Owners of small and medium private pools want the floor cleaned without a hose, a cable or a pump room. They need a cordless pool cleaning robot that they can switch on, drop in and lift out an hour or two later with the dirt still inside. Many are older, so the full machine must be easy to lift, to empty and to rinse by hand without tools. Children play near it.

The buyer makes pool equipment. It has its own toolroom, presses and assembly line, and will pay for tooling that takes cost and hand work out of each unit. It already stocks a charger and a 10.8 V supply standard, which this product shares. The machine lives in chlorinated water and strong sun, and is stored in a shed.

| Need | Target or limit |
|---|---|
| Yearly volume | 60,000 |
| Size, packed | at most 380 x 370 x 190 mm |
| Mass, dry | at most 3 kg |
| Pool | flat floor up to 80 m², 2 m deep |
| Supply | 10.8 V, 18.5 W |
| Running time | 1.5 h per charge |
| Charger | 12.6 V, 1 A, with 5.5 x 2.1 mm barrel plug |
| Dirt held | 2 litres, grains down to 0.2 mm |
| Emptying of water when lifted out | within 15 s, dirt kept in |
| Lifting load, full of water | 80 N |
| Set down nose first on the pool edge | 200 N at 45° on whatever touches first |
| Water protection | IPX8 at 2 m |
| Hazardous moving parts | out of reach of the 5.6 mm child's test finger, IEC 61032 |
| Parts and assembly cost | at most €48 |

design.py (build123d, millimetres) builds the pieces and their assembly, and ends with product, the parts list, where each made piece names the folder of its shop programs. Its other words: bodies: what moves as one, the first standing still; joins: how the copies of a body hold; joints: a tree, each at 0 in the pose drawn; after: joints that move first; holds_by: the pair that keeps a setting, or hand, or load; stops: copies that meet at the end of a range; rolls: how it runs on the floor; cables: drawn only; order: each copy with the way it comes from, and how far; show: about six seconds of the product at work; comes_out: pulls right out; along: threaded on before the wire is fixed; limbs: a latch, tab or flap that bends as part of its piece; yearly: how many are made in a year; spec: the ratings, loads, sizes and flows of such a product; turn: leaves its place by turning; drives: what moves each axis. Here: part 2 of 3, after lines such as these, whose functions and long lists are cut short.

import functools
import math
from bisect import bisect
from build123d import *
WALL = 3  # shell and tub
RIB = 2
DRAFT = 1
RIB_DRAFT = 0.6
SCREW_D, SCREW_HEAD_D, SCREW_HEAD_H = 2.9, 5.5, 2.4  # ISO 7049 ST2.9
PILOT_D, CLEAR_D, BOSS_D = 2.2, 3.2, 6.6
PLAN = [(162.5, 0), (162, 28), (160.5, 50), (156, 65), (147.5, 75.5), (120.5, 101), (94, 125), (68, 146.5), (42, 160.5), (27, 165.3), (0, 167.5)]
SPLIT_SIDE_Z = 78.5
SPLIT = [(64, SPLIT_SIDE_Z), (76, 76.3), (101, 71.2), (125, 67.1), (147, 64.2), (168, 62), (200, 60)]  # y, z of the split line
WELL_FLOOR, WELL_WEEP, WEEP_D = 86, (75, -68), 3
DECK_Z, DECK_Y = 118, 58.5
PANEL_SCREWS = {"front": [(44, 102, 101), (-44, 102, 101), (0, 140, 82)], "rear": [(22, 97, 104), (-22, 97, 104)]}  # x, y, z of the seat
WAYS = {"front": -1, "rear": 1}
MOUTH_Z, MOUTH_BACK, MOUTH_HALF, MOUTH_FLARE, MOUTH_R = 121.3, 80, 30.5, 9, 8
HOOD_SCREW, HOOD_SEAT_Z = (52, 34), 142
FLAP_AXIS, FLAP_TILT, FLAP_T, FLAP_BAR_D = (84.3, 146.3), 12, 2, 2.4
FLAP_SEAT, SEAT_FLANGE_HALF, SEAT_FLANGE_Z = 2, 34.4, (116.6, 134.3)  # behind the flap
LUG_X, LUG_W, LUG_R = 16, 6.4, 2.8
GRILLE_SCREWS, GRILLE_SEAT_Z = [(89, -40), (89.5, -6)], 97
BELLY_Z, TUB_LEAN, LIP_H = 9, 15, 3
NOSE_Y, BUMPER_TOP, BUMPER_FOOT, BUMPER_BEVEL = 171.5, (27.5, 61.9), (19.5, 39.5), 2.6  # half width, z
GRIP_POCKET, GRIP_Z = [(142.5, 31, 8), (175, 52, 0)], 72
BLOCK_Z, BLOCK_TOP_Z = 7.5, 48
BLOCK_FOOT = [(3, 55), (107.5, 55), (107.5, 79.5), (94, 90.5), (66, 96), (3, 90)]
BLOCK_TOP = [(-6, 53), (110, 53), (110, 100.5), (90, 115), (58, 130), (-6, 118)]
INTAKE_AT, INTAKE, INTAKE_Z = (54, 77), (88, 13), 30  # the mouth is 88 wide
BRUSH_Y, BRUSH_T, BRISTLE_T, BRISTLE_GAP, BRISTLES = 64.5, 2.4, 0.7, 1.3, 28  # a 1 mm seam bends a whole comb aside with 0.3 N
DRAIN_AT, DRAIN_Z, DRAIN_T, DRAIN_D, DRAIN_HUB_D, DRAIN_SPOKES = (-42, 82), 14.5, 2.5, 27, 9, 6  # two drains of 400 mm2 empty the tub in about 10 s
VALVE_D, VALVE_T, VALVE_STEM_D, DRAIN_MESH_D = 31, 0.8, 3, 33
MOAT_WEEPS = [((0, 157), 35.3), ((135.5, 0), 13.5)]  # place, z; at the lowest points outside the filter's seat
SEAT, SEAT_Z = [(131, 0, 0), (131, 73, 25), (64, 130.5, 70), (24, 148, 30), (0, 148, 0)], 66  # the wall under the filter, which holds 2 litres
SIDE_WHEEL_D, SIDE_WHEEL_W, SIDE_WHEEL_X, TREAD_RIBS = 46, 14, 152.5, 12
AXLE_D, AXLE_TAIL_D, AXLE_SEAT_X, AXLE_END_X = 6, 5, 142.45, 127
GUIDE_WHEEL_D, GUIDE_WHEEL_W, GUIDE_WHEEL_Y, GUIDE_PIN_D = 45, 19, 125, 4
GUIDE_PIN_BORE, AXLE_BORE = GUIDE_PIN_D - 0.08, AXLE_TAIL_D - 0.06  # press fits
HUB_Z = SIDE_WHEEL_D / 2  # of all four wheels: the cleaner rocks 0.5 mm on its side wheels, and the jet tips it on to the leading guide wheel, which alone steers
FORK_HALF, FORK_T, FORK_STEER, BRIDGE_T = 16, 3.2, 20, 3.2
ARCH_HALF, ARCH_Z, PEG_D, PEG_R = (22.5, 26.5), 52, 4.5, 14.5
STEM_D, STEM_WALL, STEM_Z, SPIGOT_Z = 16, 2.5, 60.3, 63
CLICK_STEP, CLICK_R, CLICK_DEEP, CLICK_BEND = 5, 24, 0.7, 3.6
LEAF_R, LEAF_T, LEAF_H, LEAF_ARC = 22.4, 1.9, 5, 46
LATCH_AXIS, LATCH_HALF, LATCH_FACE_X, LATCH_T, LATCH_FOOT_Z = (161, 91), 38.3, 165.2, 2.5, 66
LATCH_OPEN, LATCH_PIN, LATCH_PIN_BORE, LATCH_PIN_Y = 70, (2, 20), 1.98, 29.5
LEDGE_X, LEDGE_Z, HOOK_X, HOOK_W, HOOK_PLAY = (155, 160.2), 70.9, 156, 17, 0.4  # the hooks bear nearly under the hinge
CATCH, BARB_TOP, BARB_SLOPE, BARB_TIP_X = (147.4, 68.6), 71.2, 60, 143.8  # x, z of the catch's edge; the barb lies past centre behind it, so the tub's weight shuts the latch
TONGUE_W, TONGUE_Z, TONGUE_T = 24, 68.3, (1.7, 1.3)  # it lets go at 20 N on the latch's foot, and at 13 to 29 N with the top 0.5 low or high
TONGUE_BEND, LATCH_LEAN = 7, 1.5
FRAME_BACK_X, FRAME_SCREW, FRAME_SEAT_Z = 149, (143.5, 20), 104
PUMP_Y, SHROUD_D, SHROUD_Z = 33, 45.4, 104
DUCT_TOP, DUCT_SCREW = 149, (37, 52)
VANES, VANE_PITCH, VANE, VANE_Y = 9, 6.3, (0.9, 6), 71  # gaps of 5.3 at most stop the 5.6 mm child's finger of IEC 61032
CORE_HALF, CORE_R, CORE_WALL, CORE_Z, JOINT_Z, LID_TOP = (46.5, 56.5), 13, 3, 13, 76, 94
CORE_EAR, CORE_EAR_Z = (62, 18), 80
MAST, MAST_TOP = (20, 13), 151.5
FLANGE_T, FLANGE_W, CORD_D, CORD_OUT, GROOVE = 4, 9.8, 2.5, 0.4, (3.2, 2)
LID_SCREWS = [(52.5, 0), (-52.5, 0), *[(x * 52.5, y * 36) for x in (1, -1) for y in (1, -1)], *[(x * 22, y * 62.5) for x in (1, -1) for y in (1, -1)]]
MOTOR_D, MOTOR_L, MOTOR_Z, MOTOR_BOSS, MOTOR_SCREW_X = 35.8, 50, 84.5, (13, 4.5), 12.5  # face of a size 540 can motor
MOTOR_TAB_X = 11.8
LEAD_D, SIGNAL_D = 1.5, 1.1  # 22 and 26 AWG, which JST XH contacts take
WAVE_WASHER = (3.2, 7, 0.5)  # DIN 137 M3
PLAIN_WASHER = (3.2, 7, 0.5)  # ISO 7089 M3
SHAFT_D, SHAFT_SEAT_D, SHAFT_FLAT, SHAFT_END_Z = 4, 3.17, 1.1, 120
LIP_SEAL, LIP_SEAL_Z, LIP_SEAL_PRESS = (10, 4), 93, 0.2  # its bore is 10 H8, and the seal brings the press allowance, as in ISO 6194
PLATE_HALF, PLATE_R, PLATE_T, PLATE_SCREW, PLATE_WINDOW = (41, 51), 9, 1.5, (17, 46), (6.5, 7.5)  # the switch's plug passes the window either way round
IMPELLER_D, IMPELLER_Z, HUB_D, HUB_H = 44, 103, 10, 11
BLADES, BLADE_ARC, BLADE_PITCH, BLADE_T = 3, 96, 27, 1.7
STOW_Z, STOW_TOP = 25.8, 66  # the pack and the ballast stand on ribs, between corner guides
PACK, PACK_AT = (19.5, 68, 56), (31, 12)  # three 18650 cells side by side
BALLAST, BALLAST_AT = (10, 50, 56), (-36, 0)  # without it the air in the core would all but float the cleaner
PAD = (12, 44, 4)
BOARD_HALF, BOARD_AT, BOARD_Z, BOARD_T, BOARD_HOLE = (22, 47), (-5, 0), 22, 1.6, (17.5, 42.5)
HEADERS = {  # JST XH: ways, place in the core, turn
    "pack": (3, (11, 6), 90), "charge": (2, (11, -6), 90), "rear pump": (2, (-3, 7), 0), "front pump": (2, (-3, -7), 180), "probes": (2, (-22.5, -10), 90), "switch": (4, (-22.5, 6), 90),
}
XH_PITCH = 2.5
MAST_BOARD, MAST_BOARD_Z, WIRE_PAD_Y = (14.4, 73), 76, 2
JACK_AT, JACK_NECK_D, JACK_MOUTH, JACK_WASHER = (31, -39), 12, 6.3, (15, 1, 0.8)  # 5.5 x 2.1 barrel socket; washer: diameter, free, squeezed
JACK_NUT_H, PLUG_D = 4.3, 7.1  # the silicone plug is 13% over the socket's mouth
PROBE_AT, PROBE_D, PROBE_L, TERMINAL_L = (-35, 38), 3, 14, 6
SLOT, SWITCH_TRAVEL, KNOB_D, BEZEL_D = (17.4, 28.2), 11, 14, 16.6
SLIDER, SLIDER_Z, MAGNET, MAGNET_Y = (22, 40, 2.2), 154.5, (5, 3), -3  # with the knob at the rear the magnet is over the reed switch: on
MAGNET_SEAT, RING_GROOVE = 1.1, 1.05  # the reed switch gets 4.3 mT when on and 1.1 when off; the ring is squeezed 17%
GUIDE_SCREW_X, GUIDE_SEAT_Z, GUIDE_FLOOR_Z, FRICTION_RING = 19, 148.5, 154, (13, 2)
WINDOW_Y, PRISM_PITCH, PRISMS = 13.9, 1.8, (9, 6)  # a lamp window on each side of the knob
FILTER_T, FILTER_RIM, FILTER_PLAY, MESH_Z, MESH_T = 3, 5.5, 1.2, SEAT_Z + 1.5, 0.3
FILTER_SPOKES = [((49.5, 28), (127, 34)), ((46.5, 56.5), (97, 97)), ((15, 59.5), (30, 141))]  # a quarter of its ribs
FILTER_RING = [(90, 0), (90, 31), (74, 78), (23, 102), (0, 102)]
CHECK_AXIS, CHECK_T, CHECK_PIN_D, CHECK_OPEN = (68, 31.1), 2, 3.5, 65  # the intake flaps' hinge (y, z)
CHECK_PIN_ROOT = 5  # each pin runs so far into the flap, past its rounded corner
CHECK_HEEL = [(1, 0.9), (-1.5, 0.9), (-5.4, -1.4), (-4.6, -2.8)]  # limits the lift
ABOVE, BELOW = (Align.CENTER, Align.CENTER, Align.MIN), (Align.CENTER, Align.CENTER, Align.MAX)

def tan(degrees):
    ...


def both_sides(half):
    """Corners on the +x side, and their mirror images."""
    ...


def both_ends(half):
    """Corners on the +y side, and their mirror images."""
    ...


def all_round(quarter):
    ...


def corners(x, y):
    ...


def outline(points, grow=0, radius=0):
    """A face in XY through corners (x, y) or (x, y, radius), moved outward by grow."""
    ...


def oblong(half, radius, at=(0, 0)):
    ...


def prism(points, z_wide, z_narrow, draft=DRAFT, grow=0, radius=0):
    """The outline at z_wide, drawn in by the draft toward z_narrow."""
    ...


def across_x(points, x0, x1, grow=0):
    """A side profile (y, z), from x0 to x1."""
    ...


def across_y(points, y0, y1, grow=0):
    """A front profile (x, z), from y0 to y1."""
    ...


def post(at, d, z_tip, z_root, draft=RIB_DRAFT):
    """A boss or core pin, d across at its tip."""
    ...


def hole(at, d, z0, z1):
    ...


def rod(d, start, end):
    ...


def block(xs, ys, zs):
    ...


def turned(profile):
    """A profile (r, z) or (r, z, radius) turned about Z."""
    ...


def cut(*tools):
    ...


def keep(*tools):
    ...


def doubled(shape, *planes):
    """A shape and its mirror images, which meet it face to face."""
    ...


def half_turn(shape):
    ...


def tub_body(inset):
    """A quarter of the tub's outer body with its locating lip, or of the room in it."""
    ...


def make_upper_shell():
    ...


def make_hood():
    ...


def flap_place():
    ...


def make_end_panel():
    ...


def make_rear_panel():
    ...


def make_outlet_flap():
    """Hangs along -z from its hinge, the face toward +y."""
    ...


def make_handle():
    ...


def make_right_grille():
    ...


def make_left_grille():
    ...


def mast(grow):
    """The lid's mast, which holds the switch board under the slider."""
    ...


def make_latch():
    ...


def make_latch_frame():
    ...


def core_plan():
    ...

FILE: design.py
def bumper(inset):
    (top_w, top_z), (foot_w, foot_z) = BUMPER_TOP, BUMPER_FOOT
    band = lambda z: PLAN[-1][1] - (SPLIT[-2][1] - z) * tan(TUB_LEAN)
    half = lambda z: foot_w + (top_w - foot_w) * (min(z, top_z + 2) - foot_z) / (top_z - foot_z)
    levels = [(foot_z, band(foot_z) + 1.8), (top_z - 5, band(top_z - 5) + 2)]
    levels = [(z + inset, y - inset + 0.6) for z, y in levels] + [(90, PLAN[-1][1] - inset + 0.9)] if inset else levels + [(top_z - 2.6, NOSE_Y + 0.3), (top_z, NOSE_Y + 0.35)]
    plans = [(z, half(z) - inset, y, 0.6 if inset else BUMPER_BEVEL + 0.1 * (z - foot_z)) for z, y in levels]
    if not inset:  # the bevel runs round the foot too
        plans.insert(0, (foot_z - BUMPER_BEVEL, foot_w - BUMPER_BEVEL, band(foot_z - BUMPER_BEVEL) - 0.8, BUMPER_BEVEL))
    wires = []
    for z, w, y, bevel in plans:
        depth = y - band(min(z, top_z)) + 1.2 + inset
        plan = [(0, y + 0.3, 90), (w, y - w / 12, 1), (w + bevel, y - w / 12 - max(depth, 1.6), 0), (w + bevel + 0.3, 154, 0)]
        wires.append((Pos(Z=z) * outline(both_sides(plan))).outer_wire())
    return Solid.make_loft(wires, ruled=True)


def intake_plan():
    return oblong((INTAKE[0] / 2, INTAKE[1] / 2), 4, INTAKE_AT)


def tub_blisters(inset):
    """What stands out of the belly at one end and one side."""
    wall_x = GRIP_POCKET[0][0]
    lug = across_x(both_sides([(9, HUB_Z - 11, 8), (15, 50, 0)]), 100, 150, -inset) & prism(oblong((30, 30), 0, (wall_x - 29.8, 0)), 50, 5, RIB_DRAFT, -inset)
    foot, top = Pos(Z=BLOCK_Z + inset) * outline(BLOCK_FOOT, -inset, 6), Pos(Z=BLOCK_TOP_Z + inset) * outline(BLOCK_TOP, -inset, 6)
    return [bumper(inset), lug, Solid.make_loft([foot.outer_wire(), top.outer_wire()], ruled=True)]


def wheel_arch(wall):
    """The arch over a guide wheel, about its stem, with the notched step for the fork's click; grown by the wall, what it takes from the room."""
    step_z, tips = ARCH_Z - LEAF_H + wall, CLICK_R - CLICK_DEEP
    with BuildPart() as step:
        add(prism(oblong((12 - wall, 10), 0, (0, -25)), ARCH_Z + wall + 1, step_z))
        cut(post((0, 0), 2 * (tips + wall), ARCH_Z + wall, step_z - 1))
        if not wall:
            with PolarLocations(0, 2 * FORK_STEER // CLICK_STEP + 1, -FORK_STEER, 2 * FORK_STEER, endpoint=True):
                add(prism(click_plan(CLICK_R), step_z - 1, ARCH_Z + 2, RIB_DRAFT, 0.1), mode=Mode.SUBTRACT)
    return prism(oblong(ARCH_HALF, 12), 0, ARCH_Z + wall, DRAFT, wall) - step.part


def click_plan(tip):
    """The V of the fork's click, and of each notch for it."""
    return [(0, -tip), (1.9, 1.9 - tip), (-1.9, 1.9 - tip)]


def tub_hollows(wall):
    """The finger pockets under the latches, the arches over the guide wheels and the slots of their pegs; grown by the wall, what they take from the room."""
    slot = (PEG_R * math.sin(math.radians(FORK_STEER)) + PEG_D / 2, PEG_D / 2 + 0.75)
    return twice([
        prism(both_ends(GRIP_POCKET), 0, GRIP_Z + wall, RIB_DRAFT, wall + 0.2),
        Pos(Y=GUIDE_WHEEL_Y) * wheel_arch(wall),
        prism(oblong(slot, 0, (0, GUIDE_WHEEL_Y + PEG_R - 0.4)), ARCH_Z - 0.1, ARCH_Z + 2.8 + wall * 0.7, wall, wall * 0.7),
    ])


def drain_windows():
    with BuildPart() as windows:
        with BuildSketch(Plane((*DRAIN_AT, DRAIN_Z - 1))):
            Circle(DRAIN_D / 2)
            Circle(DRAIN_HUB_D / 2, mode=Mode.SUBTRACT)
            with PolarLocations(0, DRAIN_SPOKES // 2, angular_range=180):
                Rectangle(DRAIN_D + 2, 1.8, mode=Mode.SUBTRACT)
            Circle(VALVE_STEM_D / 2)
        extrude(amount=DRAIN_T + 2)
    return windows.part


def twice(shapes):
    return [*shapes, *map(half_turn, shapes)]


@functools.cache
def make_tub():
    stems, wall_x, recess_d = [(0, way * GUIDE_WHEEL_Y) for way in WAYS.values()], GRIP_POCKET[0][0], VALVE_D + 3
    hinge_y, hinge_z = CHECK_AXIS
    with BuildPart() as room:
        add(doubled(tub_body(WALL), Plane.XZ, Plane.YZ))
        add(twice(tub_blisters(WALL)))
        cut(*twice([post(DRAIN_AT, recess_d + 2 * DRAIN_T, DRAIN_Z + DRAIN_T, 0, DRAFT)]))  # a level seat for each drain
        add(twice([post(DRAIN_AT, DRAIN_MESH_D + 1, DRAIN_Z + DRAIN_T, SEAT_Z / 2, DRAFT)]))
        cut(*tub_hollows(WALL))
        cut(prism(core_plan(), 0, SEAT_Z, RIB_DRAFT, 3.7))  # wall of the core's well
        cut(prism(all_round(SEAT), 0, SEAT_Z, RIB_DRAFT, 0.7) - prism(all_round(SEAT), SEAT_Z + 1, -1, RIB_DRAFT, -1.7))  # the filter's seat
        saddles = [prism(oblong((1.4, 4), 0, (INTAKE_AT[0] + way * (INTAKE[0] / 2 + 4.4), hinge_y)), 0, hinge_z + 3, RIB_DRAFT, 0.3) for way in (1, -1)]
        cut(*twice([prism(intake_plan(), 0, INTAKE_Z, RIB_DRAFT, RIB + 0.2), *saddles]), *[post(at, STEM_D + 5.6, SPIGOT_Z - 0.2, ARCH_Z) for at in stems])
    with BuildPart() as tub:
        add(doubled(tub_body(0), Plane.XZ, Plane.YZ))
        add(twice([*tub_blisters(0), post(DRAIN_AT, DRAIN_MESH_D + 1 + 2 * DRAIN_T, DRAIN_Z, SEAT_Z / 2, DRAFT)]))
        cut(*tub_hollows(0), *twice([post(DRAIN_AT, recess_d, DRAIN_Z, 0, DRAFT)]))
        cut(room.part)
        cut(prism(core_plan(), SEAT_Z + 1, 0, RIB_DRAFT, 1.1))
        # the lip gives way to the latch frames
        cut(*twice([across_x(both_sides([(60, SPLIT_SIDE_Z - 0.02), (63, SPLIT_SIDE_Z + 5)]), 140, 170) & prism(oblong((20, 70), 0, (141, 0)), 90, 70)]))
        # a ledge for the latch's hooks and a catch for its tongue
        (x0, x1), (catch_x, catch_z), half = LEDGE_X, CATCH, TONGUE_W / 2 + HOOK_W + 3
        ledge = across_y([(x0 - 0.7, GRIP_Z + 0.3), (x0, LEDGE_Z), (x1, LEDGE_Z), (x1 + 0.4, GRIP_Z + 0.3)], -half, half)
        catch = across_y([(catch_x - 0.2, GRIP_Z + 0.3), (catch_x, catch_z), (catch_x + 1.4, catch_z), (catch_x + 2.6, GRIP_Z + 0.3)], -half, half) & prism(oblong((5, TONGUE_W / 2 + 1), 0, (catch_x, 0)), GRIP_Z + 1, catch_z - 1)
        add(twice([ledge, catch]))
        r = CHECK_PIN_D / 2 + 0.1
        neck = r - 0.24  # the flap's soft pins click through it
        reach = INTAKE_AT[0] + INTAKE[0] / 2 + 6.6
        keyhole = across_x([(hinge_y - neck, hinge_z), (hinge_y + neck, hinge_z), (hinge_y + neck, hinge_z + 2), (hinge_y + r + 0.5, hinge_z + 3.5), (hinge_y - r - 0.5, hinge_z + 3.5), (hinge_y - neck, hinge_z + 2)], 0, reach)
        cut(*twice([keyhole, rod(2 * r, (0, hinge_y, hinge_z), (reach, hinge_y, hinge_z))]))
        cut(*twice([prism(intake_plan(), 0, INTAKE_Z + 1, RIB_DRAFT, 0.1), block((INTAKE_AT[0] - INTAKE[0] / 2, INTAKE_AT[0] + INTAKE[0] / 2), (BRUSH_Y - BRUSH_T / 2, BRUSH_Y + BRUSH_T / 2), (0, 15))]))
        r, neck = STEM_D / 2 + 0.1, BOSS_D / 2 + 0.3
        with Locations(*stems):
            add(turned([(0, ARCH_Z - 0.1), (r + 1.2, ARCH_Z - 0.1), (r + 0.07, ARCH_Z + 1.1), (r, STEM_Z + 0.3), (neck, STEM_Z + 0.3), (neck, SPIGOT_Z), (0, SPIGOT_Z)]), mode=Mode.SUBTRACT)
        cut(*twice([rod(AXLE_BORE, (AXLE_END_X - 1, 0, HUB_Z), (wall_x + 3, 0, HUB_Z)), drain_windows(), *(post(at, WEEP_D + 1, z + 10, z - 5) for at, z in MOAT_WEEPS)]))
    return tub.part


# ---------------------------------------------------------------- wheels, brushes, intake flaps
def wheel_disc(d, width, bore, hub_d, hub_from, hub_to, web=0):
    """Hub, web and rim about Z, drafted both ways."""
    r, half, lean = d / 2, width / 2, width / 2 * tan(DRAFT)
    mouth = lambda z: bore / 2 + abs(z) * tan(RIB_DRAFT)
    hub = [(hub_d / 2, web + 1.2, 0.5), (hub_d / 2 - lean, hub_to), (mouth(hub_to) + 0.4, hub_to), (mouth(hub_to), hub_to - 0.4), (bore / 2, 0), (mouth(hub_from), hub_from + 0.4), (mouth(hub_from) + 0.4, hub_from), (hub_d / 2 - lean, hub_from), (hub_d / 2, web - 1.2, 0.5)]
    rim = [(r - 2.7, web - 1.2, 0.5), (r - 2.7 + lean, -half), (r - lean, -half, 1.2), (r, 0), (r - lean, half, 1.2), (r - 2.7 + lean, half), (r - 2.7, web + 1.2, 0.5)]
    return turned(hub + rim)


@functools.cache
def make_side_wheel():
    r, half = SIDE_WHEEL_D / 2, SIDE_WHEEL_W / 2
    with BuildPart() as wheel:
        add(wheel_disc(SIDE_WHEEL_D - 2.6, SIDE_WHEEL_W, AXLE_D + 0.2, 11, AXLE_SEAT_X + 0.25 - SIDE_WHEEL_X, half - 2.4, web=2.4))
        rib = [(r - 2.2, -2.4, 0), (r + 0.05, -1.3, 0.9), (r + 0.05, 1.3, 0.9), (r - 2.2, 2.4, 0)]
        with PolarLocations(0, TREAD_RIBS):
            add(prism(rib, 0, half - 0.8, RIB_DRAFT, -0.05).fuse(prism(rib, 0, 0.8 - half, RIB_DRAFT, -0.05)))
        with PolarLocations(0, 6):
            add(prism(oblong((7.4, 0.8), 0, (12.2, 0)), 2, -4, RIB_DRAFT))  # ribs behind the web
    return wheel.part


@functools.cache
def make_guide_wheel():
    hub_half = FORK_HALF - FORK_T - 0.7
    with BuildPart() as wheel:
        add(wheel_disc(GUIDE_WHEEL_D, GUIDE_WHEEL_W, GUIDE_PIN_D + 0.2, 9, -hub_half, hub_half))
        with BuildSketch():
            with PolarLocations(0, 3):
                SlotArc(Edge.make_circle(11.5, start_angle=-30, end_angle=30), 7)
        extrude(amount=2, both=True, mode=Mode.SUBTRACT)
    return wheel.part

@functools.cache
def make_fork():
    """Its stem stands on the Z axis, over the wheel's pin; the bridge bears on the tub, and the click looks toward -y."""
    top, under_z, leaf_z, inner = ARCH_Z - 0.02, ARCH_Z - BRIDGE_T, ARCH_Z - 0.4, FORK_HALF - FORK_T
    cheek = [(-13, ARCH_Z), (-12.5, under_z - 3), (-9.5, HUB_Z - 10, 9), (9.5, HUB_Z - 10, 9), (12.5, under_z - 3), (13, ARCH_Z)]
    r, bore, boss = STEM_D / 2, STEM_D / 2 - STEM_WALL, BOSS_D / 2
    with BuildPart() as fork:
        add(prism(oblong((FORK_HALF, 20), 0), top, 10, 0.5, 0.15))
        cut(prism(oblong((inner, 30), 0), 9, under_z, 0.5, 0.1))
        keep(across_x(cheek, -20, 20))
        add([prism(both_sides([(inner, 10, 0), (4, PEG_R + 3.5, 4)]), top, under_z), post((0, PEG_R), PEG_D, ARCH_Z + 2.4, top - 0.1, 0.1)])
        # the stem is hollow round the screw's boss, and has a blended root
        add(turned([(0, top - 1), (r + 0.9, top - 1), (r + 0.9, top), (r + 0.07, top + 0.9), (r, STEM_Z - 0.6), (r - 0.6, STEM_Z), (boss, STEM_Z), (boss, SPIGOT_Z), (0, SPIGOT_Z)]))
        cut(turned([(0, under_z - 1), (bore + 0.1, under_z - 1), (bore, STEM_Z - STEM_WALL), (boss, STEM_Z - STEM_WALL), (boss - 0.05, SPIGOT_Z - 10), (0, SPIGOT_Z - 10)]))
        # a curved leaf carries the click
        low = leaf_z - LEAF_H
        leaf = Plane.XZ * outline([(LEAF_R - LEAF_T, leaf_z), (LEAF_R, leaf_z), (LEAF_R - 0.05, low), (LEAF_R - LEAF_T + 0.05, low)])
        add(Solid.revolve(leaf, LEAF_ARC + 6, Axis.Z).rotate(Axis.Z, -96))
        add([prism([(inner + 0.2, -11), (FORK_HALF, -11), (FORK_HALF, -15), (inner + 0.2, -17.4)], leaf_z, low, RIB_DRAFT), prism(click_plan(CLICK_R), leaf_z, low, RIB_DRAFT)])
        cut(post((0, 0), PILOT_D, under_z - 1, SPIGOT_Z + 1, 0.3), rod(GUIDE_PIN_BORE, (-20, 0, HUB_Z), (20, 0, HUB_Z)))
    return fork.part


def axle_profile():
    """(r, z) of a side wheel's axle; z = 0 is the shoulder that stops on the tub."""
    journal, tail = SIDE_WHEEL_X + SIDE_WHEEL_W / 2 - 2.2 - AXLE_SEAT_X, AXLE_SEAT_X - AXLE_END_X
    r, head = AXLE_D / 2, 5
    return [(0, -tail), (AXLE_TAIL_D / 2 - 0.4, -tail), (AXLE_TAIL_D / 2, 0.8 - tail), (AXLE_TAIL_D / 2, 0), (r, 0), (r, journal), (head, journal), (head, journal + 1.5), (head - 0.5, journal + 2), (0, journal + 2)]


def probe_profile():
    r = PROBE_D / 2
    return [(0, -1.2), (r + 0.8, -1.2), (r + 1.2, -0.8), (r + 1.2, 0), (r, 0), (r, PROBE_L - 0.4), (r - 0.4, PROBE_L), (0, PROBE_L)]


def revolved(profile):
    with BuildPart() as part:
        with BuildSketch(Plane.XZ):
            with BuildLine():
                Polyline(*profile, close=True)
            make_face()
        revolve(axis=Axis.Z)
    return part.part


def make_axle():
    return revolved(axle_profile())


def make_water_probe():
    return revolved(probe_profile())


@functools.cache
def make_brush():
    """A comb of thin bristles that reach the floor, in the XY plane; its head lies on y = 0 and the bristles point to -y."""
    length, floor = INTAKE[0], WALL
    drop, pitch = BLOCK_Z + floor, (INTAKE[0] + BRISTLE_GAP) / BRISTLES
    with BuildPart() as brush:
        with BuildSketch():
            with GridLocations(pitch, 1, BRISTLES, 1):
                Rectangle(pitch - BRISTLE_GAP, drop, align=(Align.CENTER, Align.MAX))
        extrude(amount=BRISTLE_T / 2, both=True)
        Box(length + 0.1, floor + 0.2, BRUSH_T + 0.08, align=(Align.CENTER, Align.MAX, Align.CENTER))  # neck
        with Locations((0, 1, 0)):
            Box(length + 2, 2, BRUSH_T + 2)  # head
        with Locations((0, -floor - 0.55, 0)):
            Box(length, 0.9, BRUSH_T + 0.9)  # bead that clicks out under the floor
    return brush.part


def make_drain_mesh():
    with BuildPart() as mesh:
        with BuildSketch():
            Circle(DRAIN_MESH_D / 2)
            Circle(DRAIN_HUB_D / 2 - 1.5, mode=Mode.SUBTRACT)
        extrude(amount=MESH_T)
    return mesh.part


def make_drain_valve():
    """Umbrella valve under a drain's seat, which lies on z = 0. Its rim presses on the seat, suction keeps it shut, and a few mm of water inside fold it open"""
    r, stem = VALVE_D / 2, VALVE_STEM_D / 2
    disc = [(0, -VALVE_T), (r, -VALVE_T), (r, 0.2), (r - 0.8, 0.2), (r - 1.2, 0), (stem, 0)]
    return revolved([*disc, (stem, DRAIN_T), (stem + 0.7, DRAIN_T), (stem + 0.7, DRAIN_T + 0.5), (stem - 0.4, DRAIN_T + 2.5), (stem - 0.5, DRAIN_T + 6), (0, DRAIN_T + 6)])


@functools.cache
def make_intake_flap():
    """Lies flat from its hinge toward +y"""
    half, reach = INTAKE[0] / 2 + 2.6, INTAKE_AT[1] + INTAKE[1] / 2 + 2.4 - CHECK_AXIS[0]
    low = INTAKE_Z - CHECK_AXIS[1] + 0.02
    with BuildPart() as flap:
        with BuildSketch(Plane.XY.offset(low)):
            with Locations((0, reach / 2 - 0.5)):
                RectangleRounded(2 * half, reach + 1, 2)
        extrude(amount=CHECK_T)
        add([rod(CHECK_PIN_D, (way * (half - CHECK_PIN_ROOT), 0, 0), (way * (half + 3.6), 0, 0)) for way in (1, -1)])
        add(across_x([*CHECK_HEEL, (-1, low), (1, low)], -15, 15))
    return flap.part


# ---------------------------------------------------------------- filter
def mesh_face():
    return outline(all_round(SEAT), -2.5) - outline(core_plan(), 4)


@functools.cache
def make_filter_mesh():
    with BuildPart() as mesh:
        extrude(mesh_face(), MESH_T, dir=(0, 0, 1))
    return mesh.part


@functools.cache
def make_filter_frame():
    """The mesh lies on z = 0."""
    seat, collar_z = SEAT_Z - MESH_Z, JOINT_Z - FLANGE_T - MESH_Z
    top = seat + FILTER_T
    with BuildPart() as frame:
        add(prism(all_round(SEAT), seat - 3, top, DRAFT, FILTER_PLAY + 1.5))
        cut(prism(all_round(SEAT), seat - 4, seat, 8, FILTER_PLAY + 0.1), prism(all_round(SEAT), top + 1, seat - 1, 0, -FILTER_RIM))
        add([prism(core_plan(), seat, top, 0, 7), prism(core_plan(), top, collar_z, DRAFT, 2.7)])
        cut(prism(core_plan(), collar_z + FLANGE_T, seat - 1, 2, 0.9))
        with BuildSketch(Plane.XY.offset(MESH_T)):
            for start, end in [*FILTER_SPOKES, *zip(FILTER_RING, FILTER_RING[1:])]:
                SlotArc(Edge.make_line(start, end), 3)
            mirror(about=Plane.XZ)
            mirror(about=Plane.YZ)
        extrude(amount=2.9)
        add(twice([prism(oblong((1, 12), 0.9, (SEAT[1][0] - 3.5, 0)), top - 0.5, top + 8, DRAFT, 0.1)]))  # finger tabs
        cut(make_filter_mesh())
    return frame.part


# ---------------------------------------------------------------- pumps
def duct_body(inset):
    """One pump's duct, round over the impeller and open toward +y; or the way through it."""
    r, half = SHROUD_D / 2 + 2.5, MOUTH_HALF + 3.5
    plan = both_sides([(r - 1.5, PUMP_Y - r, r - 1), (half, MOUTH_BACK - 10, 30), (half, MOUTH_BACK + 9, 0)])
    with BuildPart() as body:
        add(prism(plan, DECK_Z - inset, DUCT_TOP + 1, DRAFT, inset * tan(DRAFT) - inset))
        keep(across_x([(0, 110), (0, 130, 0), (PUMP_Y - 8, DUCT_TOP, 22), (100, DUCT_TOP), (100, 110)], -50, 50, -inset))
    return body.part


@functools.cache
def make_duct():
    y, z = FLAP_AXIS
    end, r = MOUTH_BACK - 0.15, FLAP_BAR_D / 2 + 0.15
    with BuildPart() as duct:
        add(duct_body(0))
        add([prism(oblong((6.5, 4), 3.5, (side * (DUCT_SCREW[0] - 2.5), DUCT_SCREW[1])), DECK_Z, DECK_Z + 2.5, DRAFT) for side in (1, -1)])
        cut(duct_body(RIB), across_x([(end, 110), (end, DECK_Z), (end - 0.3, DUCT_TOP + 1), (100, DUCT_TOP + 1), (100, 110)], -50, 50))
        with GridLocations(VANE_PITCH, 1, VANES, 1):
            add(prism(oblong(VANE, 0, (0, VANE_Y)), DUCT_TOP - RIB + 0.5, DECK_Z + 0.5, 0.5))
        cut(*[hole((side * DUCT_SCREW[0], DUCT_SCREW[1]), CLEAR_D, DECK_Z - 1, DECK_Z + 3) for side in (1, -1)])
        lip, half = y - r - 0.05, MOUTH_HALF - FLAP_SEAT - 0.2 + (z - 1.9 - MOUTH_Z) * tan(MOUTH_FLARE)
        add(across_x([(end - 4, z + 1.9), (end + 0.3, z + 1.9), (lip - 0.05, z + 0.4), (lip, z - 1.9), (end + 0.3, z - 1.9), (end - 4, z + 0.8)], -half, half))  # closes the way over the flap
        for x in (LUG_X, -LUG_X):  # the lugs that the flap hangs on
            lug = across_x([(end - 4, z + 2), (y + LUG_R, z + 2, 0.8), (y + LUG_R, z - LUG_R, LUG_R - 0.1), (end, z - LUG_R + 0.6), (end - 4, z + 0.6)], x - LUG_W / 2, x + LUG_W / 2)
            add(lug - across_x([(y - r - 0.05, z + 3, 0), (y - r, z - r, r - 0.05), (y + r, z - r, r - 0.05), (y + r + 0.05, z + 3, 0)], -30, 30))
    return duct.part


def blade(start, end, r0, r1, below, above):
    """A stretch of screw surface, from so far below it to so far above."""
    sections = []
    for k in range(9):
        angle = start + (end - start) * k / 8
        z = HUB_H / 2 + BLADE_PITCH * angle / 360
        sections.append(Wire.make_polygon([(r0, 0, z - below), (r1, 0, z - below), (r1, 0, z + above), (r0, 0, z + above)]).rotate(Axis.Z, angle))
    return Solid.make_loft(sections)


@functools.cache
def make_impeller():
    r = IMPELLER_D / 2
    with BuildPart() as one:
        add(blade(-BLADE_ARC / 2 - 4, BLADE_ARC / 2 + 4, 3, r + 1, BLADE_T / 2, BLADE_T / 2))
        with BuildSketch(Plane.XY.offset(-1)) as plan:
            with BuildLine():
                tips = [Vector(r, 0).rotate(Axis.Z, way * BLADE_ARC / 2) for way in (-1, 1)]
                ThreePointArc(tips[0], (r, 0), tips[1])
                Polyline(tips[1], tips[1] * 0.18, tips[0] * 0.18, tips[0])
            make_face()
            fillet(plan.vertices().sort_by_distance((0, 0, 0))[-2:], 6)
        extrude(amount=HUB_H + 2, mode=Mode.INTERSECT)
    with BuildPart() as impeller:
        add([post((0, 0), HUB_D - 0.2, z, HUB_H / 2, DRAFT) for z in (0, HUB_H)])
        with PolarLocations(0, BLADES):
            add(one.part)
        cut(hole((0, 0), SHAFT_SEAT_D + 0.03, -1, HUB_H + 1) & block((-3, SHAFT_FLAT + 0.02), (-3, 3), (-1, HUB_H + 1)))  # straight bore with a flat
    return impeller.part


def make_motor():
    """Can motor of size 540; its face lies on z = 0."""
    boss_d, boss_h = MOTOR_BOSS
    with BuildPart() as motor:
        Cylinder(MOTOR_D / 2, MOTOR_L - 7, align=BELOW)
        fillet(motor.faces().sort_by(Axis.Z)[-1].edges(), 0.9)
        Cylinder(MOTOR_D / 2 - 0.5, MOTOR_L, align=BELOW)  # brush cap
        Cylinder(boss_d / 2, boss_h, align=ABOVE)
        cut(hole((0, 0), SHAFT_D + 0.04, -MOTOR_L + 2, boss_h), hole((0, 0), 24, -MOTOR_L + 9, -7))
        with Locations((0, 0, -MOTOR_L)):
            Cylinder(boss_d / 2, 3, align=BELOW)  # rear bush
            with GridLocations(2 * MOTOR_TAB_X, 1, 2, 1):
                Box(0.4, 3.6, 6, align=BELOW)  # terminals
        with GridLocations(2 * MOTOR_SCREW_X, 1, 2, 1):
            Cylinder(1.5, 5, align=BELOW, mode=Mode.SUBTRACT)
    return motor.part


def make_motor_rotor():
    """The shaft steps down to the impeller's seat, and again to its thread."""
    seat, end = IMPELLER_Z - PLAIN_WASHER[2] - MOTOR_Z, SHAFT_END_Z - MOTOR_Z
    with BuildPart() as rotor:
        add([hole((0, 0), SHAFT_D, -MOTOR_L + 2.3, seat), hole((0, 0), SHAFT_SEAT_D, seat, seat + HUB_H - 0.5), hole((0, 0), 3, seat, end), hole((0, 0), 23, -MOTOR_L + 9.2, -7.2)])
        chamfer(rotor.faces().sort_by(Axis.Z)[-1].edges(), 0.3)
        cut(block((SHAFT_FLAT, 3), (-3, 3), (seat, end + 1)))
    return rotor.part


def make_shaft_seal():
    d, w = LIP_SEAL[0] + LIP_SEAL_PRESS, LIP_SEAL[1]
    r = SHAFT_D / 2
    return revolved([(r + 1.2, 0), (d / 2 - 0.3, 0), (d / 2, 0.4), (d / 2, w), (d / 2 - 0.9, w), (d / 2 - 0.9, 1.2), (r + 1.4, 1.2), (r + 1.4, w - 0.5), (r + 0.7, w - 0.3), (r, w - 1.2), (r + 0.8, 1.2)])


def plate_holes():
    holes = [((0, y), MOTOR_BOSS[0] + 0.1) for y in (PUMP_Y, -PUMP_Y)]
    return holes + [(at, 3.4) for at in corners(MOTOR_SCREW_X, PUMP_Y)] + [(at, CLEAR_D) for at in corners(*PLATE_SCREW)]


def make_motor_plate():
    with BuildPart() as plate:
        with BuildSketch():
            RectangleRounded(2 * PLATE_HALF[0], 2 * PLATE_HALF[1], PLATE_R)
            RectangleRounded(2 * PLATE_WINDOW[0], 2 * PLATE_WINDOW[1], 1, mode=Mode.SUBTRACT)
            for at, d in plate_holes():
                with Locations(at):
                    Circle(d / 2, mode=Mode.SUBTRACT)
        extrude(amount=PLATE_T)
    return plate.part


# ---------------------------------------------------------------- sealed core
def stow_ribs(size, at):
    """Floor ribs, a low wall with a tall guide at each corner, and two ribs on the box's side, round the pack or the ballast."""
    (w, length, _), (x, y) = size, at
    way, floor, play, t = math.copysign(1, x), CORE_Z + CORE_WALL - 0.5, 0.25, 2.4
    inner, outer = x - way * (w / 2 + play), way * (CORE_HALF[0] - 2)
    span = lambda start, half, mid=y, end=outer: oblong((abs(end - start) / 2, half), 0, ((start + end) / 2, mid))
    guides = prism(span(inner - way * t, length / 2 + play + t), floor, STOW_TOP, RIB_DRAFT)
    guides -= prism(span(inner, length / 2 + play, end=outer + way * 3), STOW_TOP + 1, floor - 1, RIB_DRAFT, (STOW_TOP + 1 - floor) * tan(RIB_DRAFT))
    guides -= prism(oblong((w, length / 2 - 5), 0, (inner, y)), STOW_TOP + 1, STOW_Z + 10, DRAFT)
    ribs = [prism(span(inner - way, 0.9, y + k * length / 4), floor, STOW_Z, RIB_DRAFT) for k in (1, -1)]
    return [guides, *ribs, *(prism(span(x + way * (w / 2 + play), 1.1, y + k * length / 8), floor, STOW_TOP - 10, RIB_DRAFT) for k in (1, -1))]


def board_holes():
    return [(BOARD_AT[0] + x, BOARD_AT[1] + y) for x, y in corners(*BOARD_HOLE)]


def probe_places():
    return [PROBE_AT, (PROBE_AT[0], -PROBE_AT[1])]


@functools.cache
def make_core_box():
    floor = CORE_Z + CORE_WALL
    with BuildPart() as room:
        add(prism(core_plan(), JOINT_Z + 1, floor, DRAFT, -CORE_WALL))
        cut(*stow_ribs(PACK, PACK_AT), *stow_ribs(BALLAST, BALLAST_AT))
        cut(*[post(at, 6, BOARD_Z, floor - 0.5) for at in board_holes()], *[post(at, PROBE_D + 4, floor + 5, floor - 0.5) for at in probe_places()])
    with BuildPart() as box:
        add(prism(core_plan(), JOINT_Z, CORE_Z))
        fillet(box.faces().sort_by(Axis.Z)[0].edges(), 2.5)
        add(prism(core_plan(), JOINT_Z, JOINT_Z - FLANGE_T, DRAFT, FLANGE_W))
        cut(room.part, prism(core_plan(), JOINT_Z + 1, JOINT_Z - GROOVE[1], 0, CORD_OUT + GROOVE[0] / 2) - prism(core_plan(), JOINT_Z + 1, JOINT_Z - 3, 0, CORD_OUT - GROOVE[0] / 2))
        cut(*[post(at, CLEAR_D, JOINT_Z + 1, JOINT_Z - FLANGE_T - 1, 0.5) for at in LID_SCREWS], *[post(at, PILOT_D, floor - 1, BOARD_Z + 1) for at in board_holes()])
        cut(*[hole(at, PROBE_D + 0.2, CORE_Z - 1, floor + 6) for at in probe_places()])
        cut(hole(JACK_AT, JACK_NECK_D + 0.2, CORE_Z - 1, floor + 1) & block((0, 60), (JACK_AT[1] - 5.6, JACK_AT[1] + 5.6), (0, 30)))
    return box.part


@functools.cache
def make_core_lid():
    deck, ceiling, plate_top = JOINT_Z + 3.5, LID_TOP - CORE_WALL, MOTOR_Z + PLATE_T
    pumps, (seal_d, seal_w) = [(0, PUMP_Y), (0, -PUMP_Y)], LIP_SEAL
    with BuildPart() as room:
        add(prism(core_plan(), JOINT_Z - 3, ceiling, DRAFT, -CORE_WALL - 1.4))
        add(mast(-RIB))
        cut(*[post(at, BOSS_D, plate_top, ceiling + 1) for at in corners(*PLATE_SCREW)], *[post(at, MOTOR_BOSS[0] + 4, plate_top + 1.5, ceiling + 1) for at in pumps])
        cut(*[prism(oblong((1.4, 0.6), 0, (x, y)), MAST_TOP, MAST_TOP - 22, RIB_DRAFT, 0.2) for x, y in corners(MAST_BOARD[0] / 2 + 0.4, BOARD_T / 2 + 0.95)])  # guides for the switch board
    with BuildPart() as lid:
        add(prism(core_plan(), deck, LID_TOP, DRAFT, -1.6))
        fillet(lid.faces().sort_by(Axis.Z)[-1].edges(), 2.5)
        add([prism(core_plan(), JOINT_Z, deck, DRAFT, FLANGE_W), prism(core_plan(), JOINT_Z, JOINT_Z - 2, 8, -CORE_WALL - 0.15), mast(0)])
        add([prism(oblong((6, 4.5), 4, (x - math.copysign(1.5, x), y)), JOINT_Z, CORE_EAR_Z) for x, y in corners(*CORE_EAR)])
        add([post(at, BOSS_D, JOINT_Z + 10, deck - 0.5) for at in LID_SCREWS] + [post(at, BOSS_D, LID_TOP + 3, LID_TOP - 1) for at in corners(*PLATE_SCREW)])
        add([post(at, seal_d + 4.5, LIP_SEAL_Z + seal_w + 0.5, LID_TOP - 1) for at in pumps])
        cut(room.part)
        cut(*[post(at, PILOT_D, JOINT_Z + 11, JOINT_Z - 1) for at in LID_SCREWS], *[post(at, PILOT_D, LID_TOP + 1, plate_top - 1) for at in corners(*PLATE_SCREW)])
        cut(*[post(at, CLEAR_D, CORE_EAR_Z + 1, JOINT_Z - 1, 0.5) for at in corners(*CORE_EAR)])
        r, bore = seal_d / 2, SHAFT_D / 2 + 0.6
        seats = [(0, plate_top), (MOTOR_BOSS[0] / 2 + 0.5, plate_top), (MOTOR_BOSS[0] / 2 + 0.5, plate_top + 1.5), (MOTOR_BOSS[0] / 2 + 0.12, plate_top + 2), (MOTOR_BOSS[0] / 2 + 0.08, ceiling - 0.5), (bore, ceiling - 0.5), (bore, LIP_SEAL_Z), (r, LIP_SEAL_Z), (r, LIP_SEAL_Z + seal_w), (r + 0.5, LIP_SEAL_Z + seal_w + 1), (0, LIP_SEAL_Z + seal_w + 1)]
        with Locations(*pumps):
            add(turned(seats), mode=Mode.SUBTRACT)
    return lid.part


def make_lid_seal():
    path = outline(core_plan(), CORD_OUT).outer_wire()
    with BuildPart() as seal:
        with BuildSketch(Plane(path @ 0, z_dir=path % 0)):
            Circle(CORD_D / 2)
        sweep(path=path)
    return seal.part


def make_pack():
    w, length, high = PACK
    with BuildPart() as pack:
        with BuildSketch(Plane.XZ):
            RectangleRounded(w, high, 6, align=(Align.CENTER, Align.MIN))
        extrude(amount=length / 2, both=True)
    return pack.part


def make_ballast():
    with BuildPart() as ballast:
        Box(*BALLAST, align=ABOVE)
    return ballast.part


def make_foam_pad():
    with BuildPart() as pad:
        with BuildSketch():
            RectangleRounded(PAD[0], PAD[1], 2)
        extrude(amount=PAD[2])
    return pad.part


def header_pins(ways):
    return [((k - (ways - 1) / 2) * XH_PITCH, 0) for k in range(ways)]


def make_control_board():
    with BuildPart() as board:
        with BuildSketch():
            RectangleRounded(2 * BOARD_HALF[0], 2 * BOARD_HALF[1], 3)
            with Locations(*corners(*BOARD_HOLE)):
                Circle(CLEAR_D / 2, mode=Mode.SUBTRACT)
        extrude(amount=BOARD_T)
    return board.part


def switch_board_plan():
    """The neck hangs through the motor plate; the shoulders stand on it."""
    (w, length), neck = MAST_BOARD, MOTOR_Z + PLATE_T + 0.1 - MAST_BOARD_Z
    return both_sides([(PLATE_WINDOW[0] - 0.6, 0), (PLATE_WINDOW[0] - 0.6, neck), (w / 2, neck), (w / 2, length)])


def make_switch_board():
    with BuildPart() as board:
        with BuildSketch():
            with BuildLine():
                Polyline(*switch_board_plan(), close=True)
            make_face()
        extrude(amount=BOARD_T)
    return board.part


def make_header(ways):
    """JST XH top-entry header, on the board at z = 0."""
    length = (ways - 1) * XH_PITCH + 4.9
    with BuildPart() as header:
        Box(length, 5.75, 7, align=ABOVE)
        cut(block((0.8 - length / 2, length / 2 - 0.8), (-2.1, 2.1), (2, 8)), block((-0.6, 0.6), (2, 4), (3, 8)), block((-2, 2), (-4, -2), (3, 4.6)))
    return header.part


def make_plug(ways):
    """JST XH plug with its key, as it sits in the header."""
    length = (ways - 1) * XH_PITCH + 3.2
    with BuildPart() as plug:
        add([block((-length / 2, length / 2), (-2.05, 2.05), (2, 9.8)), block((-0.5, 0.5), (2, 2.8), (3.2, 9.8)), block((-length / 2 - 0.7, length / 2 + 0.7), (-2.05, 2.05), (8.8, 9.8))])
        add(across_x([(-2, 3.1), (-2.45, 4.2), (-2.45, 4.55), (-2, 4.55)], -1.8, 1.8))  # barb
    return plug.part


def make_jack():
    """Panel socket for a 5.5 x 2.1 barrel plug; the flange seats on z = 0 and the mouth looks down."""
    with BuildPart() as jack:
        Cylinder(JACK_NECK_D / 2, 14, align=ABOVE)
        Box(JACK_NECK_D, 11, 30, mode=Mode.INTERSECT)
        Cylinder(JACK_WASHER[0] / 2, 2, align=BELOW)
        cut(hole((0, 0), JACK_MOUTH, -2, 8) - hole((0, 0), 2, -1, 8))
        with Locations((0, 0, 14), (0, -4, 14)):
            Box(2.2, 0.4, 4.5, align=ABOVE)  # solder tags
    return jack.part


def make_jack_nut():
    with BuildPart() as nut:
        with BuildSketch():
            RegularPolygon(7, 6, major_radius=False)
            Circle(JACK_NECK_D / 2, mode=Mode.SUBTRACT)
        extrude(amount=JACK_NUT_H)
    return nut.part


def make_jack_washer():
    d, free, _ = JACK_WASHER
    return revolved([(JACK_NECK_D / 2, 0), (d / 2, 0), (d / 2, free), (JACK_NECK_D / 2, free)])


def make_port_plug():
    """Closes the charging socket; its cap lies under z = 0."""
    r = PLUG_D / 2
    with BuildPart() as plug:
        add(turned([(0, -1.6), (7.5, -1.6, 0.8), (7.5, 0), (r, 0), (r, 4.5), (r - 0.9, 6), (1.3, 6), (1.3, 0), (0, 0)]))
        with BuildSketch(Plane.XY.offset(-1.6)):
            with Locations((-9, 0)):
                RectangleRounded(12, 7, 3)  # pull tab
        extrude(amount=1.6)
    return plug.part


# ---------------------------------------------------------------- slide switch
@functools.cache
def make_slider():
    w, length, t = SLIDER
    bore, cord = FRICTION_RING
    with BuildPart() as slider:
        with BuildSketch():
            RectangleRounded(w, length, 2)
        extrude(amount=t)
        add(turned([(KNOB_D / 2 + 0.04, t - 0.1), (BEZEL_D / 2, t - 0.1), (BEZEL_D / 2 - 0.05, t + 3.6, 0.8), (KNOB_D / 2 + 0.1, t + 3.6)]))  # bezel round the knob
        cut(hole((0, MAGNET_Y), MAGNET[0] + 0.2, MAGNET_SEAT, t + 3))  # the glued knob seals the magnet in
        cut(hole((0, 0), bore + 2 * cord + 0.8, 0, RING_GROOVE) - hole((0, 0), bore - 0.1, 0, RING_GROOVE))  # groove of the friction ring
        with Locations((0, WINDOW_Y, t - 0.45), (0, -WINDOW_Y, t - 0.45)), GridLocations(PRISM_PITCH, PRISM_PITCH, *PRISMS):
            add(Solid.make_wedge(0.1, 0.5, 0.1, -0.6, -0.6, 0.7, 0.7, Plane((-0.05, 0.05, 0), x_dir=(1, 0, 0), z_dir=(0, -1, 0))), mode=Mode.SUBTRACT)  # the lamp windows' prisms
    return slider.part


def make_knob():
    r, top = KNOB_D / 2, 4.2
    with BuildPart() as knob:
        add(turned([(0, top - 1.3), (r - 1.2, top - 1.3), (r - 1.15, 0), (r, 0), (r - 0.04, top, 0.8), (r - 2, top), (r - 3, top - 0.25), (0, top - 0.25)]))
    return knob.part


@functools.cache
def make_switch_guide():
    half = (SLIDER[0] / 2 + 0.25, (SLIDER[1] + SWITCH_TRAVEL) / 2)
    foot, top = GUIDE_SEAT_Z - RIB, SLIDER_Z + SLIDER[2] - 0.2
    with BuildPart() as guide:
        add([prism(oblong(half, 2), GUIDE_FLOOR_Z - 1.8, top, DRAFT, 1.9), prism(oblong((half[0] + 2.15, 4.4), 0), foot, GUIDE_FLOOR_Z - 0.5, DRAFT) & prism(oblong((20, 4.3), 0), GUIDE_FLOOR_Z, foot, DRAFT)])
        add(prism(oblong((GUIDE_SCREW_X + 4.5, 4.1), 4), foot, GUIDE_SEAT_Z, DRAFT))
        cut(prism(oblong(half, 1.5), top + 0.1, GUIDE_FLOOR_Z, 0), prism(oblong((MAST[0] / 2 + 0.5, 10), 0), foot - 1, GUIDE_FLOOR_Z - 1.8, DRAFT))
        cut(*[hole((x, 0), CLEAR_D, foot - 1, GUIDE_SEAT_Z + 1) for x in (GUIDE_SCREW_X, -GUIDE_SCREW_X)])
    return guide.part


# ---------------------------------------------------------------- standard parts
def make_screw(length, d=SCREW_D, head_d=SCREW_HEAD_D, point=2.3, washer_d=0):
    """Pan head with a cross recess; the head bears on z = 0."""
    r, head = d / 2, head_d / 2
    tip = [(0, -length), (0.3, -length), (r, point - length)] if point > 1 else [(0, -length), (r - point, -length), (r, point - length)]
    collar = [(washer_d / 2, 0), (washer_d / 2, 0.7), (head, 0.7)] if washer_d else [(head, 0)]
    with BuildPart() as screw:
        add(turned([*tip, (r, 0), *collar, (head, 1.3), (head - 1, SCREW_HEAD_H), (0, SCREW_HEAD_H)]))
        with Locations((0, 0, SCREW_HEAD_H)), PolarLocations(0, 2, angular_range=180):
            Box(2.9, 0.7, 1.4, align=BELOW, mode=Mode.SUBTRACT)
    return screw.part


def make_washer(bore, d, t):
    return revolved([(bore / 2, 0), (d / 2, 0), (d / 2, t), (bore / 2, t)])


def make_probe_terminal():
    """Sprung sleeve that is crimped to a wire and pushed on a probe's end, which lies at z = 0."""
    r = PROBE_D / 2 - 0.04
    return revolved([(r, -4.5), (r + 0.4, -4.5), (r + 0.4, 1), (1.1, 2), (1.1, TERMINAL_L), (0, TERMINAL_L), (0, 0.5), (r, 0.5)])


def make_lock_nut():
    with BuildPart() as nut:
        with BuildSketch():
            RegularPolygon(2.75, 6, major_radius=False)
        extrude(amount=2.7)
        Cylinder(2.6, 4, align=ABOVE)
        Cylinder(1.5, 4, align=ABOVE, mode=Mode.SUBTRACT)
    return nut.part


def make_dowel(d, length):
    r, lead = d / 2, d / 10
    return revolved([(0, 0), (r - lead, 0), (r, lead), (r, length - lead), (r - lead, length), (0, length)])


def make_magnet():
    return revolved([(0, 0), (MAGNET[0] / 2, 0), (MAGNET[0] / 2, MAGNET[1]), (0, MAGNET[1])])


def make_friction_ring():
    bore, cord = FRICTION_RING
    with BuildPart() as ring:
        Torus((bore + cord) / 2, cord / 2)
    return ring.part


# ---------------------------------------------------------------- places
ENDS = [Location((0, 0, 0), (0, 0, 180)), Location()]  # front, rear
SIDES = ENDS  # left, right
BOARD_TOP, PLUG_TOP = BOARD_Z + BOARD_T, BOARD_Z + BOARD_T + 9.8
JACK_Z, KNOB_Y = CORE_Z - JACK_WASHER[2], SWITCH_TRAVEL / 2


def upward(places, z):
    """Screws that go in from below."""
    return [Location((x, y, z), (180, 0, 0)) for x, y in places]


def downward(places, z):
    return [Location((x, y, z)) for x, y in places]


def header_places(ways):
    return [Location((*at, BOARD_TOP), (0, 0, turn)) for n, at, turn in HEADERS.values() if n == ways]


if __name__ == "__main__":
    short, middle, long = (make_screw(length) for length in (8, 9.5, 13))
    flap, duct, latch, frame, latch_pin = make_outlet_flap(), make_duct(), make_latch(), make_latch_frame(), make_dowel(*LATCH_PIN)
    motor, rotor, seal, nut, face_screw, fork_screw = make_motor(), make_motor_rotor(), make_shaft_seal(), make_lock_nut(), make_screw(5, 3, 5.6, 0.35), make_screw(9.5, washer_d=10)
    axle, dowel, probe, pad, header, plug = make_axle(), make_dowel(GUIDE_PIN_D, 2 * FORK_HALF), make_water_probe(), make_foam_pad(), make_header(2), make_plug(2)
    washer, hub_washer, terminal, drain_mesh, valve = make_washer(*WAVE_WASHER), make_washer(*PLAIN_WASHER), make_probe_terminal(), make_drain_mesh(), make_drain_valve()
    assembly = Compound(children=[
        Location() * make_tub(),  # Tub-1
        *[side * Location((SIDE_WHEEL_X, 0, HUB_Z), (0, 90, 0)) * make_side_wheel() for side in SIDES],  # Side wheel
        *[side * Location((AXLE_SEAT_X, 0, HUB_Z), (0, 90, 0)) * axle for side in SIDES],  # Axle

        *[end * Location((0, GUIDE_WHEEL_Y, 0)) * make_fork() for end in ENDS],  # Fork
        *[end * Location((0, GUIDE_WHEEL_Y, HUB_Z), (0, 90, 0)) * make_guide_wheel() for end in ENDS],  # Guide wheel
        *[end * Location((-FORK_HALF, GUIDE_WHEEL_Y, HUB_Z), (0, 90, 0)) * dowel for end in ENDS],  # Wheel pin
        *[end * Location((0, GUIDE_WHEEL_Y, SPIGOT_Z)) * fork_screw for end in ENDS],  # Fork screw
        *[end * Location((INTAKE_AT[0], BRUSH_Y, BLOCK_Z + WALL), (90, 0, 0)) * make_brush() for end in ENDS],  # Brush
        *[end * Location((INTAKE_AT[0], *CHECK_AXIS)) * make_intake_flap() for end in ENDS],  # Intake flap
        *[end * Location((*DRAIN_AT, DRAIN_Z + DRAIN_T)) * drain_mesh for end in ENDS],  # Drain mesh
        *[end * Location((*DRAIN_AT, DRAIN_Z)) * valve for end in ENDS],  # Drain valve
        Location((0, 0, MESH_Z)) * make_filter_frame(),  # Filter frame-1
        Location((0, 0, MESH_Z)) * make_filter_mesh(),  # Filter mesh-1
        Location() * make_upper_shell(),  # Upper shell-1
        Location() * make_hood(),  # Hood-1
        *[place * middle for place in upward(corners(*HOOD_SCREW), HOOD_SEAT_Z - RIB)],  # Cover screw
        ENDS[0] * make_end_panel(),  # End panel-1
        ENDS[1] * make_rear_panel(),  # Rear panel-1
        *[end * upward([(x, y)], z - RIB)[0] * middle for end, screws in zip(ENDS, PANEL_SCREWS.values()) for x, y, z in screws],  # Cover screw
        *[end * duct for end in ENDS],  # Duct
        *[place * middle for place in downward(corners(*DUCT_SCREW), DECK_Z + 2.5)],  # Cover screw
        *[end * flap_place() * flap for end in ENDS],  # Outlet flap
        Location() * make_handle(),  # Handle-1
        Location() * make_left_grille(),  # Left grille-1
        Location() * make_right_grille(),  # Right grille-1
        *[place * middle for place in upward([(x * way, y) for way in (-1, 1) for x, y in GRILLE_SCREWS], GRILLE_SEAT_Z - RIB)],  # Cover screw
        *[side * latch for side in SIDES],  # Latch
        *[side * frame for side in SIDES],  # Latch frame
        *[side * Location((LATCH_AXIS[0], way * LATCH_PIN_Y, LATCH_AXIS[1]), (-90 * way, 0, 0)) * latch_pin for side in SIDES for way in (1, -1)],  # Latch pin
        *[place * middle for place in upward(corners(*FRAME_SCREW), FRAME_SEAT_Z - RIB)],  # Cover screw
        Location((0, KNOB_Y, SLIDER_Z)) * make_slider(),  # Slider-1
        Location((0, KNOB_Y, SLIDER_Z + SLIDER[2])) * make_knob(),  # Knob-1
        Location((0, KNOB_Y + MAGNET_Y, SLIDER_Z + MAGNET_SEAT)) * make_magnet(),  # Magnet-1
        Location((0, KNOB_Y, (GUIDE_FLOOR_Z + SLIDER_Z + RING_GROOVE) / 2)) * make_friction_ring(),  # Friction ring-1
        Location() * make_switch_guide(),  # Switch guide-1
        Location() * make_core_box(),  # Core box-1
        Location((0, 0, JOINT_Z - GROOVE[1] / 2)) * make_lid_seal(),  # Lid seal-1
        Location() * make_core_lid(),  # Core lid-1
        *[place * long for place in upward(LID_SCREWS, JOINT_Z - FLANGE_T)],  # Core screw
        *[place * long for place in upward(corners(*CORE_EAR), JOINT_Z)],  # Core screw
        *[end * Location((0, PUMP_Y, LIP_SEAL_Z)) * seal for end in ENDS],  # Shaft seal
        Location((0, 0, MOTOR_Z)) * make_motor_plate(),  # Motor plate-1
        *[place * middle for place in upward(corners(*PLATE_SCREW), MOTOR_Z)],  # Cover screw
        *[place * middle for place in upward([(GUIDE_SCREW_X, 0), (-GUIDE_SCREW_X, 0)], GUIDE_SEAT_Z - RIB)],  # Cover screw
        *[end * Location((0, PUMP_Y, MOTOR_Z)) * motor for end in ENDS],  # Pump motor
        *[end * Location((0, PUMP_Y, MOTOR_Z)) * rotor for end in ENDS],  # Motor rotor
        *[place * face_screw for place in downward(corners(MOTOR_SCREW_X, PUMP_Y), MOTOR_Z + PLATE_T + WAVE_WASHER[2])],  # Motor screw
        *[place * washer for place in downward(corners(MOTOR_SCREW_X, PUMP_Y), MOTOR_Z + PLATE_T)],  # Motor washer
        *[end * Location((0, PUMP_Y, IMPELLER_Z)) * make_impeller() for end in ENDS],  # Impeller
        *[end * Location((0, PUMP_Y, z)) * hub_washer for z in (IMPELLER_Z - PLAIN_WASHER[2], IMPELLER_Z + HUB_H) for end in ENDS],  # Impeller washer
        *[end * Location((0, PUMP_Y, IMPELLER_Z + HUB_H + PLAIN_WASHER[2])) * nut for end in ENDS],  # Impeller nut
        Location((0, BOARD_T / 2, MAST_BOARD_Z), (90, 0, 0)) * make_switch_board(),  # Switch board-1
        Location((*BOARD_AT, BOARD_Z)) * make_control_board(),  # Control board-1
        *[place * short for place in downward(board_holes(), BOARD_TOP)],  # Board screw
        *[place * header for place in header_places(2)],  # Two-way header
        *[place * plug for place in header_places(2)],  # Two-way plug
        header_places(3)[0] * make_header(3),  # Pack header-1
        header_places(3)[0] * make_plug(3),  # Pack plug-1
        header_places(4)[0] * make_header(4),  # Switch header-1
        header_places(4)[0] * make_plug(4),  # Switch plug-1
        Location((*PACK_AT, STOW_Z)) * make_pack(),  # Battery pack-1
        Location((*BALLAST_AT, STOW_Z)) * make_ballast(),  # Ballast-1
        *[Location((*at, MOTOR_Z - PAD[2])) * pad for at in (PACK_AT, BALLAST_AT)],  # Foam pad
        Location((*JACK_AT, JACK_Z)) * make_jack(),  # Charging socket-1
        Location((*JACK_AT, JACK_Z - 0.1)) * make_jack_washer(),  # Socket washer-1
        Location((*JACK_AT, CORE_Z + CORE_WALL)) * make_jack_nut(),  # Socket nut-1
        Location((*JACK_AT, JACK_Z - 2)) * make_port_plug(),  # Port plug-1
        *[Location((*at, CORE_Z)) * probe for at in probe_places()],  # Water probe
        *[Location((*at, CORE_Z + PROBE_L)) * terminal for at in probe_places()],  # Probe terminal
    ])

UP, DOWN = [0, 0, 1], [0, 0, -1]
TOP_LIFT = 80  # the core is then clear of the filter
LOOP_Z, TAB_Z = 64, MOTOR_Z - MOTOR_L - 3.5  # the leads' slack stays under the lid's seal, fenced in by motors, pack and ballast
TONGUE_ROOT_X, LEAF_ROOT = LATCH_FACE_X - LATCH_T - LATCH_LEAN - 0.2, (FORK_HALF - FORK_T, -17.2)
GREY, BLACK, TURQUOISE = "#4b4f54 plastic", "#1d1d1f plastic", "#3fd8ee plastic"
STAINLESS = {"material": "stainless steel 316", "finish": "stainless steel"}
MOTOR = "brushed DC motor 545, 12 V 20 W, 4800 rpm, with suppression capacitors, long 4 mm stainless shaft, stepped, with flat and M3 end"
PANEL_OF = {"front": "End panel-1", "rear": "Rear panel-1"}
JACK = "sealed DC barrel socket, panel 5.5 x 2.1, M12, 24 V 2 A"


def copies(name, first, last=None):
    return [f"{name}-{k}" for k in range(first, (last or first) + 1)]


def put(names, way, travel):
    return {"put": [names] if isinstance(names, str) else names, "from": way, "travel": travel}


def both(joint, value):
    return {f"{side} {joint}": value for side in ("left", "right")}


def made(folder, material, finish):
    return {"folder": folder, "material": material, "finish": finish}


def pin_top(header, k):
    """Where the k-th wire leaves a plug."""
    ways, at, turn = HEADERS[header]
    return list((Location((*at, PLUG_TOP), (0, 0, turn)) * Location((*header_pins(ways)[k], 0))).position)


def lead(d, colour, header, k, *points):
    return {"d": d, "finish": f"{colour} plastic", "through": [["top", pin_top(header, k), UP], *[["top", list(at), list(way)] for at, way in points]]}


def motor_lead(header, way, k):
    """Up, over and down between the motors: enough slack to lift the lid off and reach the plug."""
    x, y, _ = pin_top(header, k)
    side = (2 * k - 1) * way
    down = x + side * 12.5
    loop = [((x, y, LOOP_Z), UP), (((x + down) / 2, way * 9, LOOP_Z + 6.5), (side, way * 0.3, 0)), ((down, way * 11.5, LOOP_Z), DOWN), ((down, way * 11.5, 41), DOWN)]
    return lead(LEAD_D, ("red", "black")[k], header, k, *loop, ((side * MOTOR_TAB_X, way * 20, TAB_Z), (0, way, 0)), ((side * MOTOR_TAB_X, way * (PUMP_Y - 1.8), TAB_Z), (0, way, 0)))


def switch_lead(k, colour):
    """A loop beside the ballast, with the same slack, and up to the switch board's foot."""
    x, y, _ = pin_top("switch", k)
    pad_x, lane = header_pins(4)[k][0], (k - 1.5) * 1.3
    turn_x = pad_x - 9.6
    loop = [((x, y, LOOP_Z - 2 + k), UP), (((x + turn_x) / 2, (y + lane) / 2, LOOP_Z + 4 + k), (1, -0.3, 0)), ((turn_x, lane, LOOP_Z - 2 + k), DOWN), ((turn_x, lane, 48), DOWN), ((pad_x - 4.8, lane, 43.2), (1, 0, 0)), ((pad_x, lane, 48), UP)]
    return lead(SIGNAL_D, colour, "switch", k, *loop, ((pad_x, -2.5, MAST_BOARD_Z - 12), UP), ((pad_x, -BOARD_T / 2, MAST_BOARD_Z + WIRE_PAD_Y), (0, 0.6, 1)))


product = {
    "name": "Cordless pool floor cleaner",
    "yearly": 60000,
    "pieces": {
        "Tub": made("tub", "ASA", BLACK),
        "Side wheel": made("side_wheel", "acetal (POM)", BLACK),
        "Axle": made("axle", "stainless steel 316", "stainless steel"),  # its tail is knurled, and is pressed through two walls of the tub
        "Fork": made("fork", "acetal (POM)", BLACK),
        "Guide wheel": made("guide_wheel", "acetal (POM)", BLACK),
        "Wheel pin": {"bought": "knurled hinge pin 4 x 32, A4", **STAINLESS, "grams": 3.2},
        "Fork screw": {"bought": "washer-head tapping screw ST2.9 x 9.5, A4", **STAINLESS, "grams": 1.1, "threads": [{"male": True, "d": SCREW_D, "pitch": -1.1, "from": [0, 0, 0], "to": [0, 0, -9.5]}]},
        "Brush": made("brush", "TPE", "dark grey rubber"),
        "Intake flap": made("intake_flap", "TPE", "dark grey rubber"),
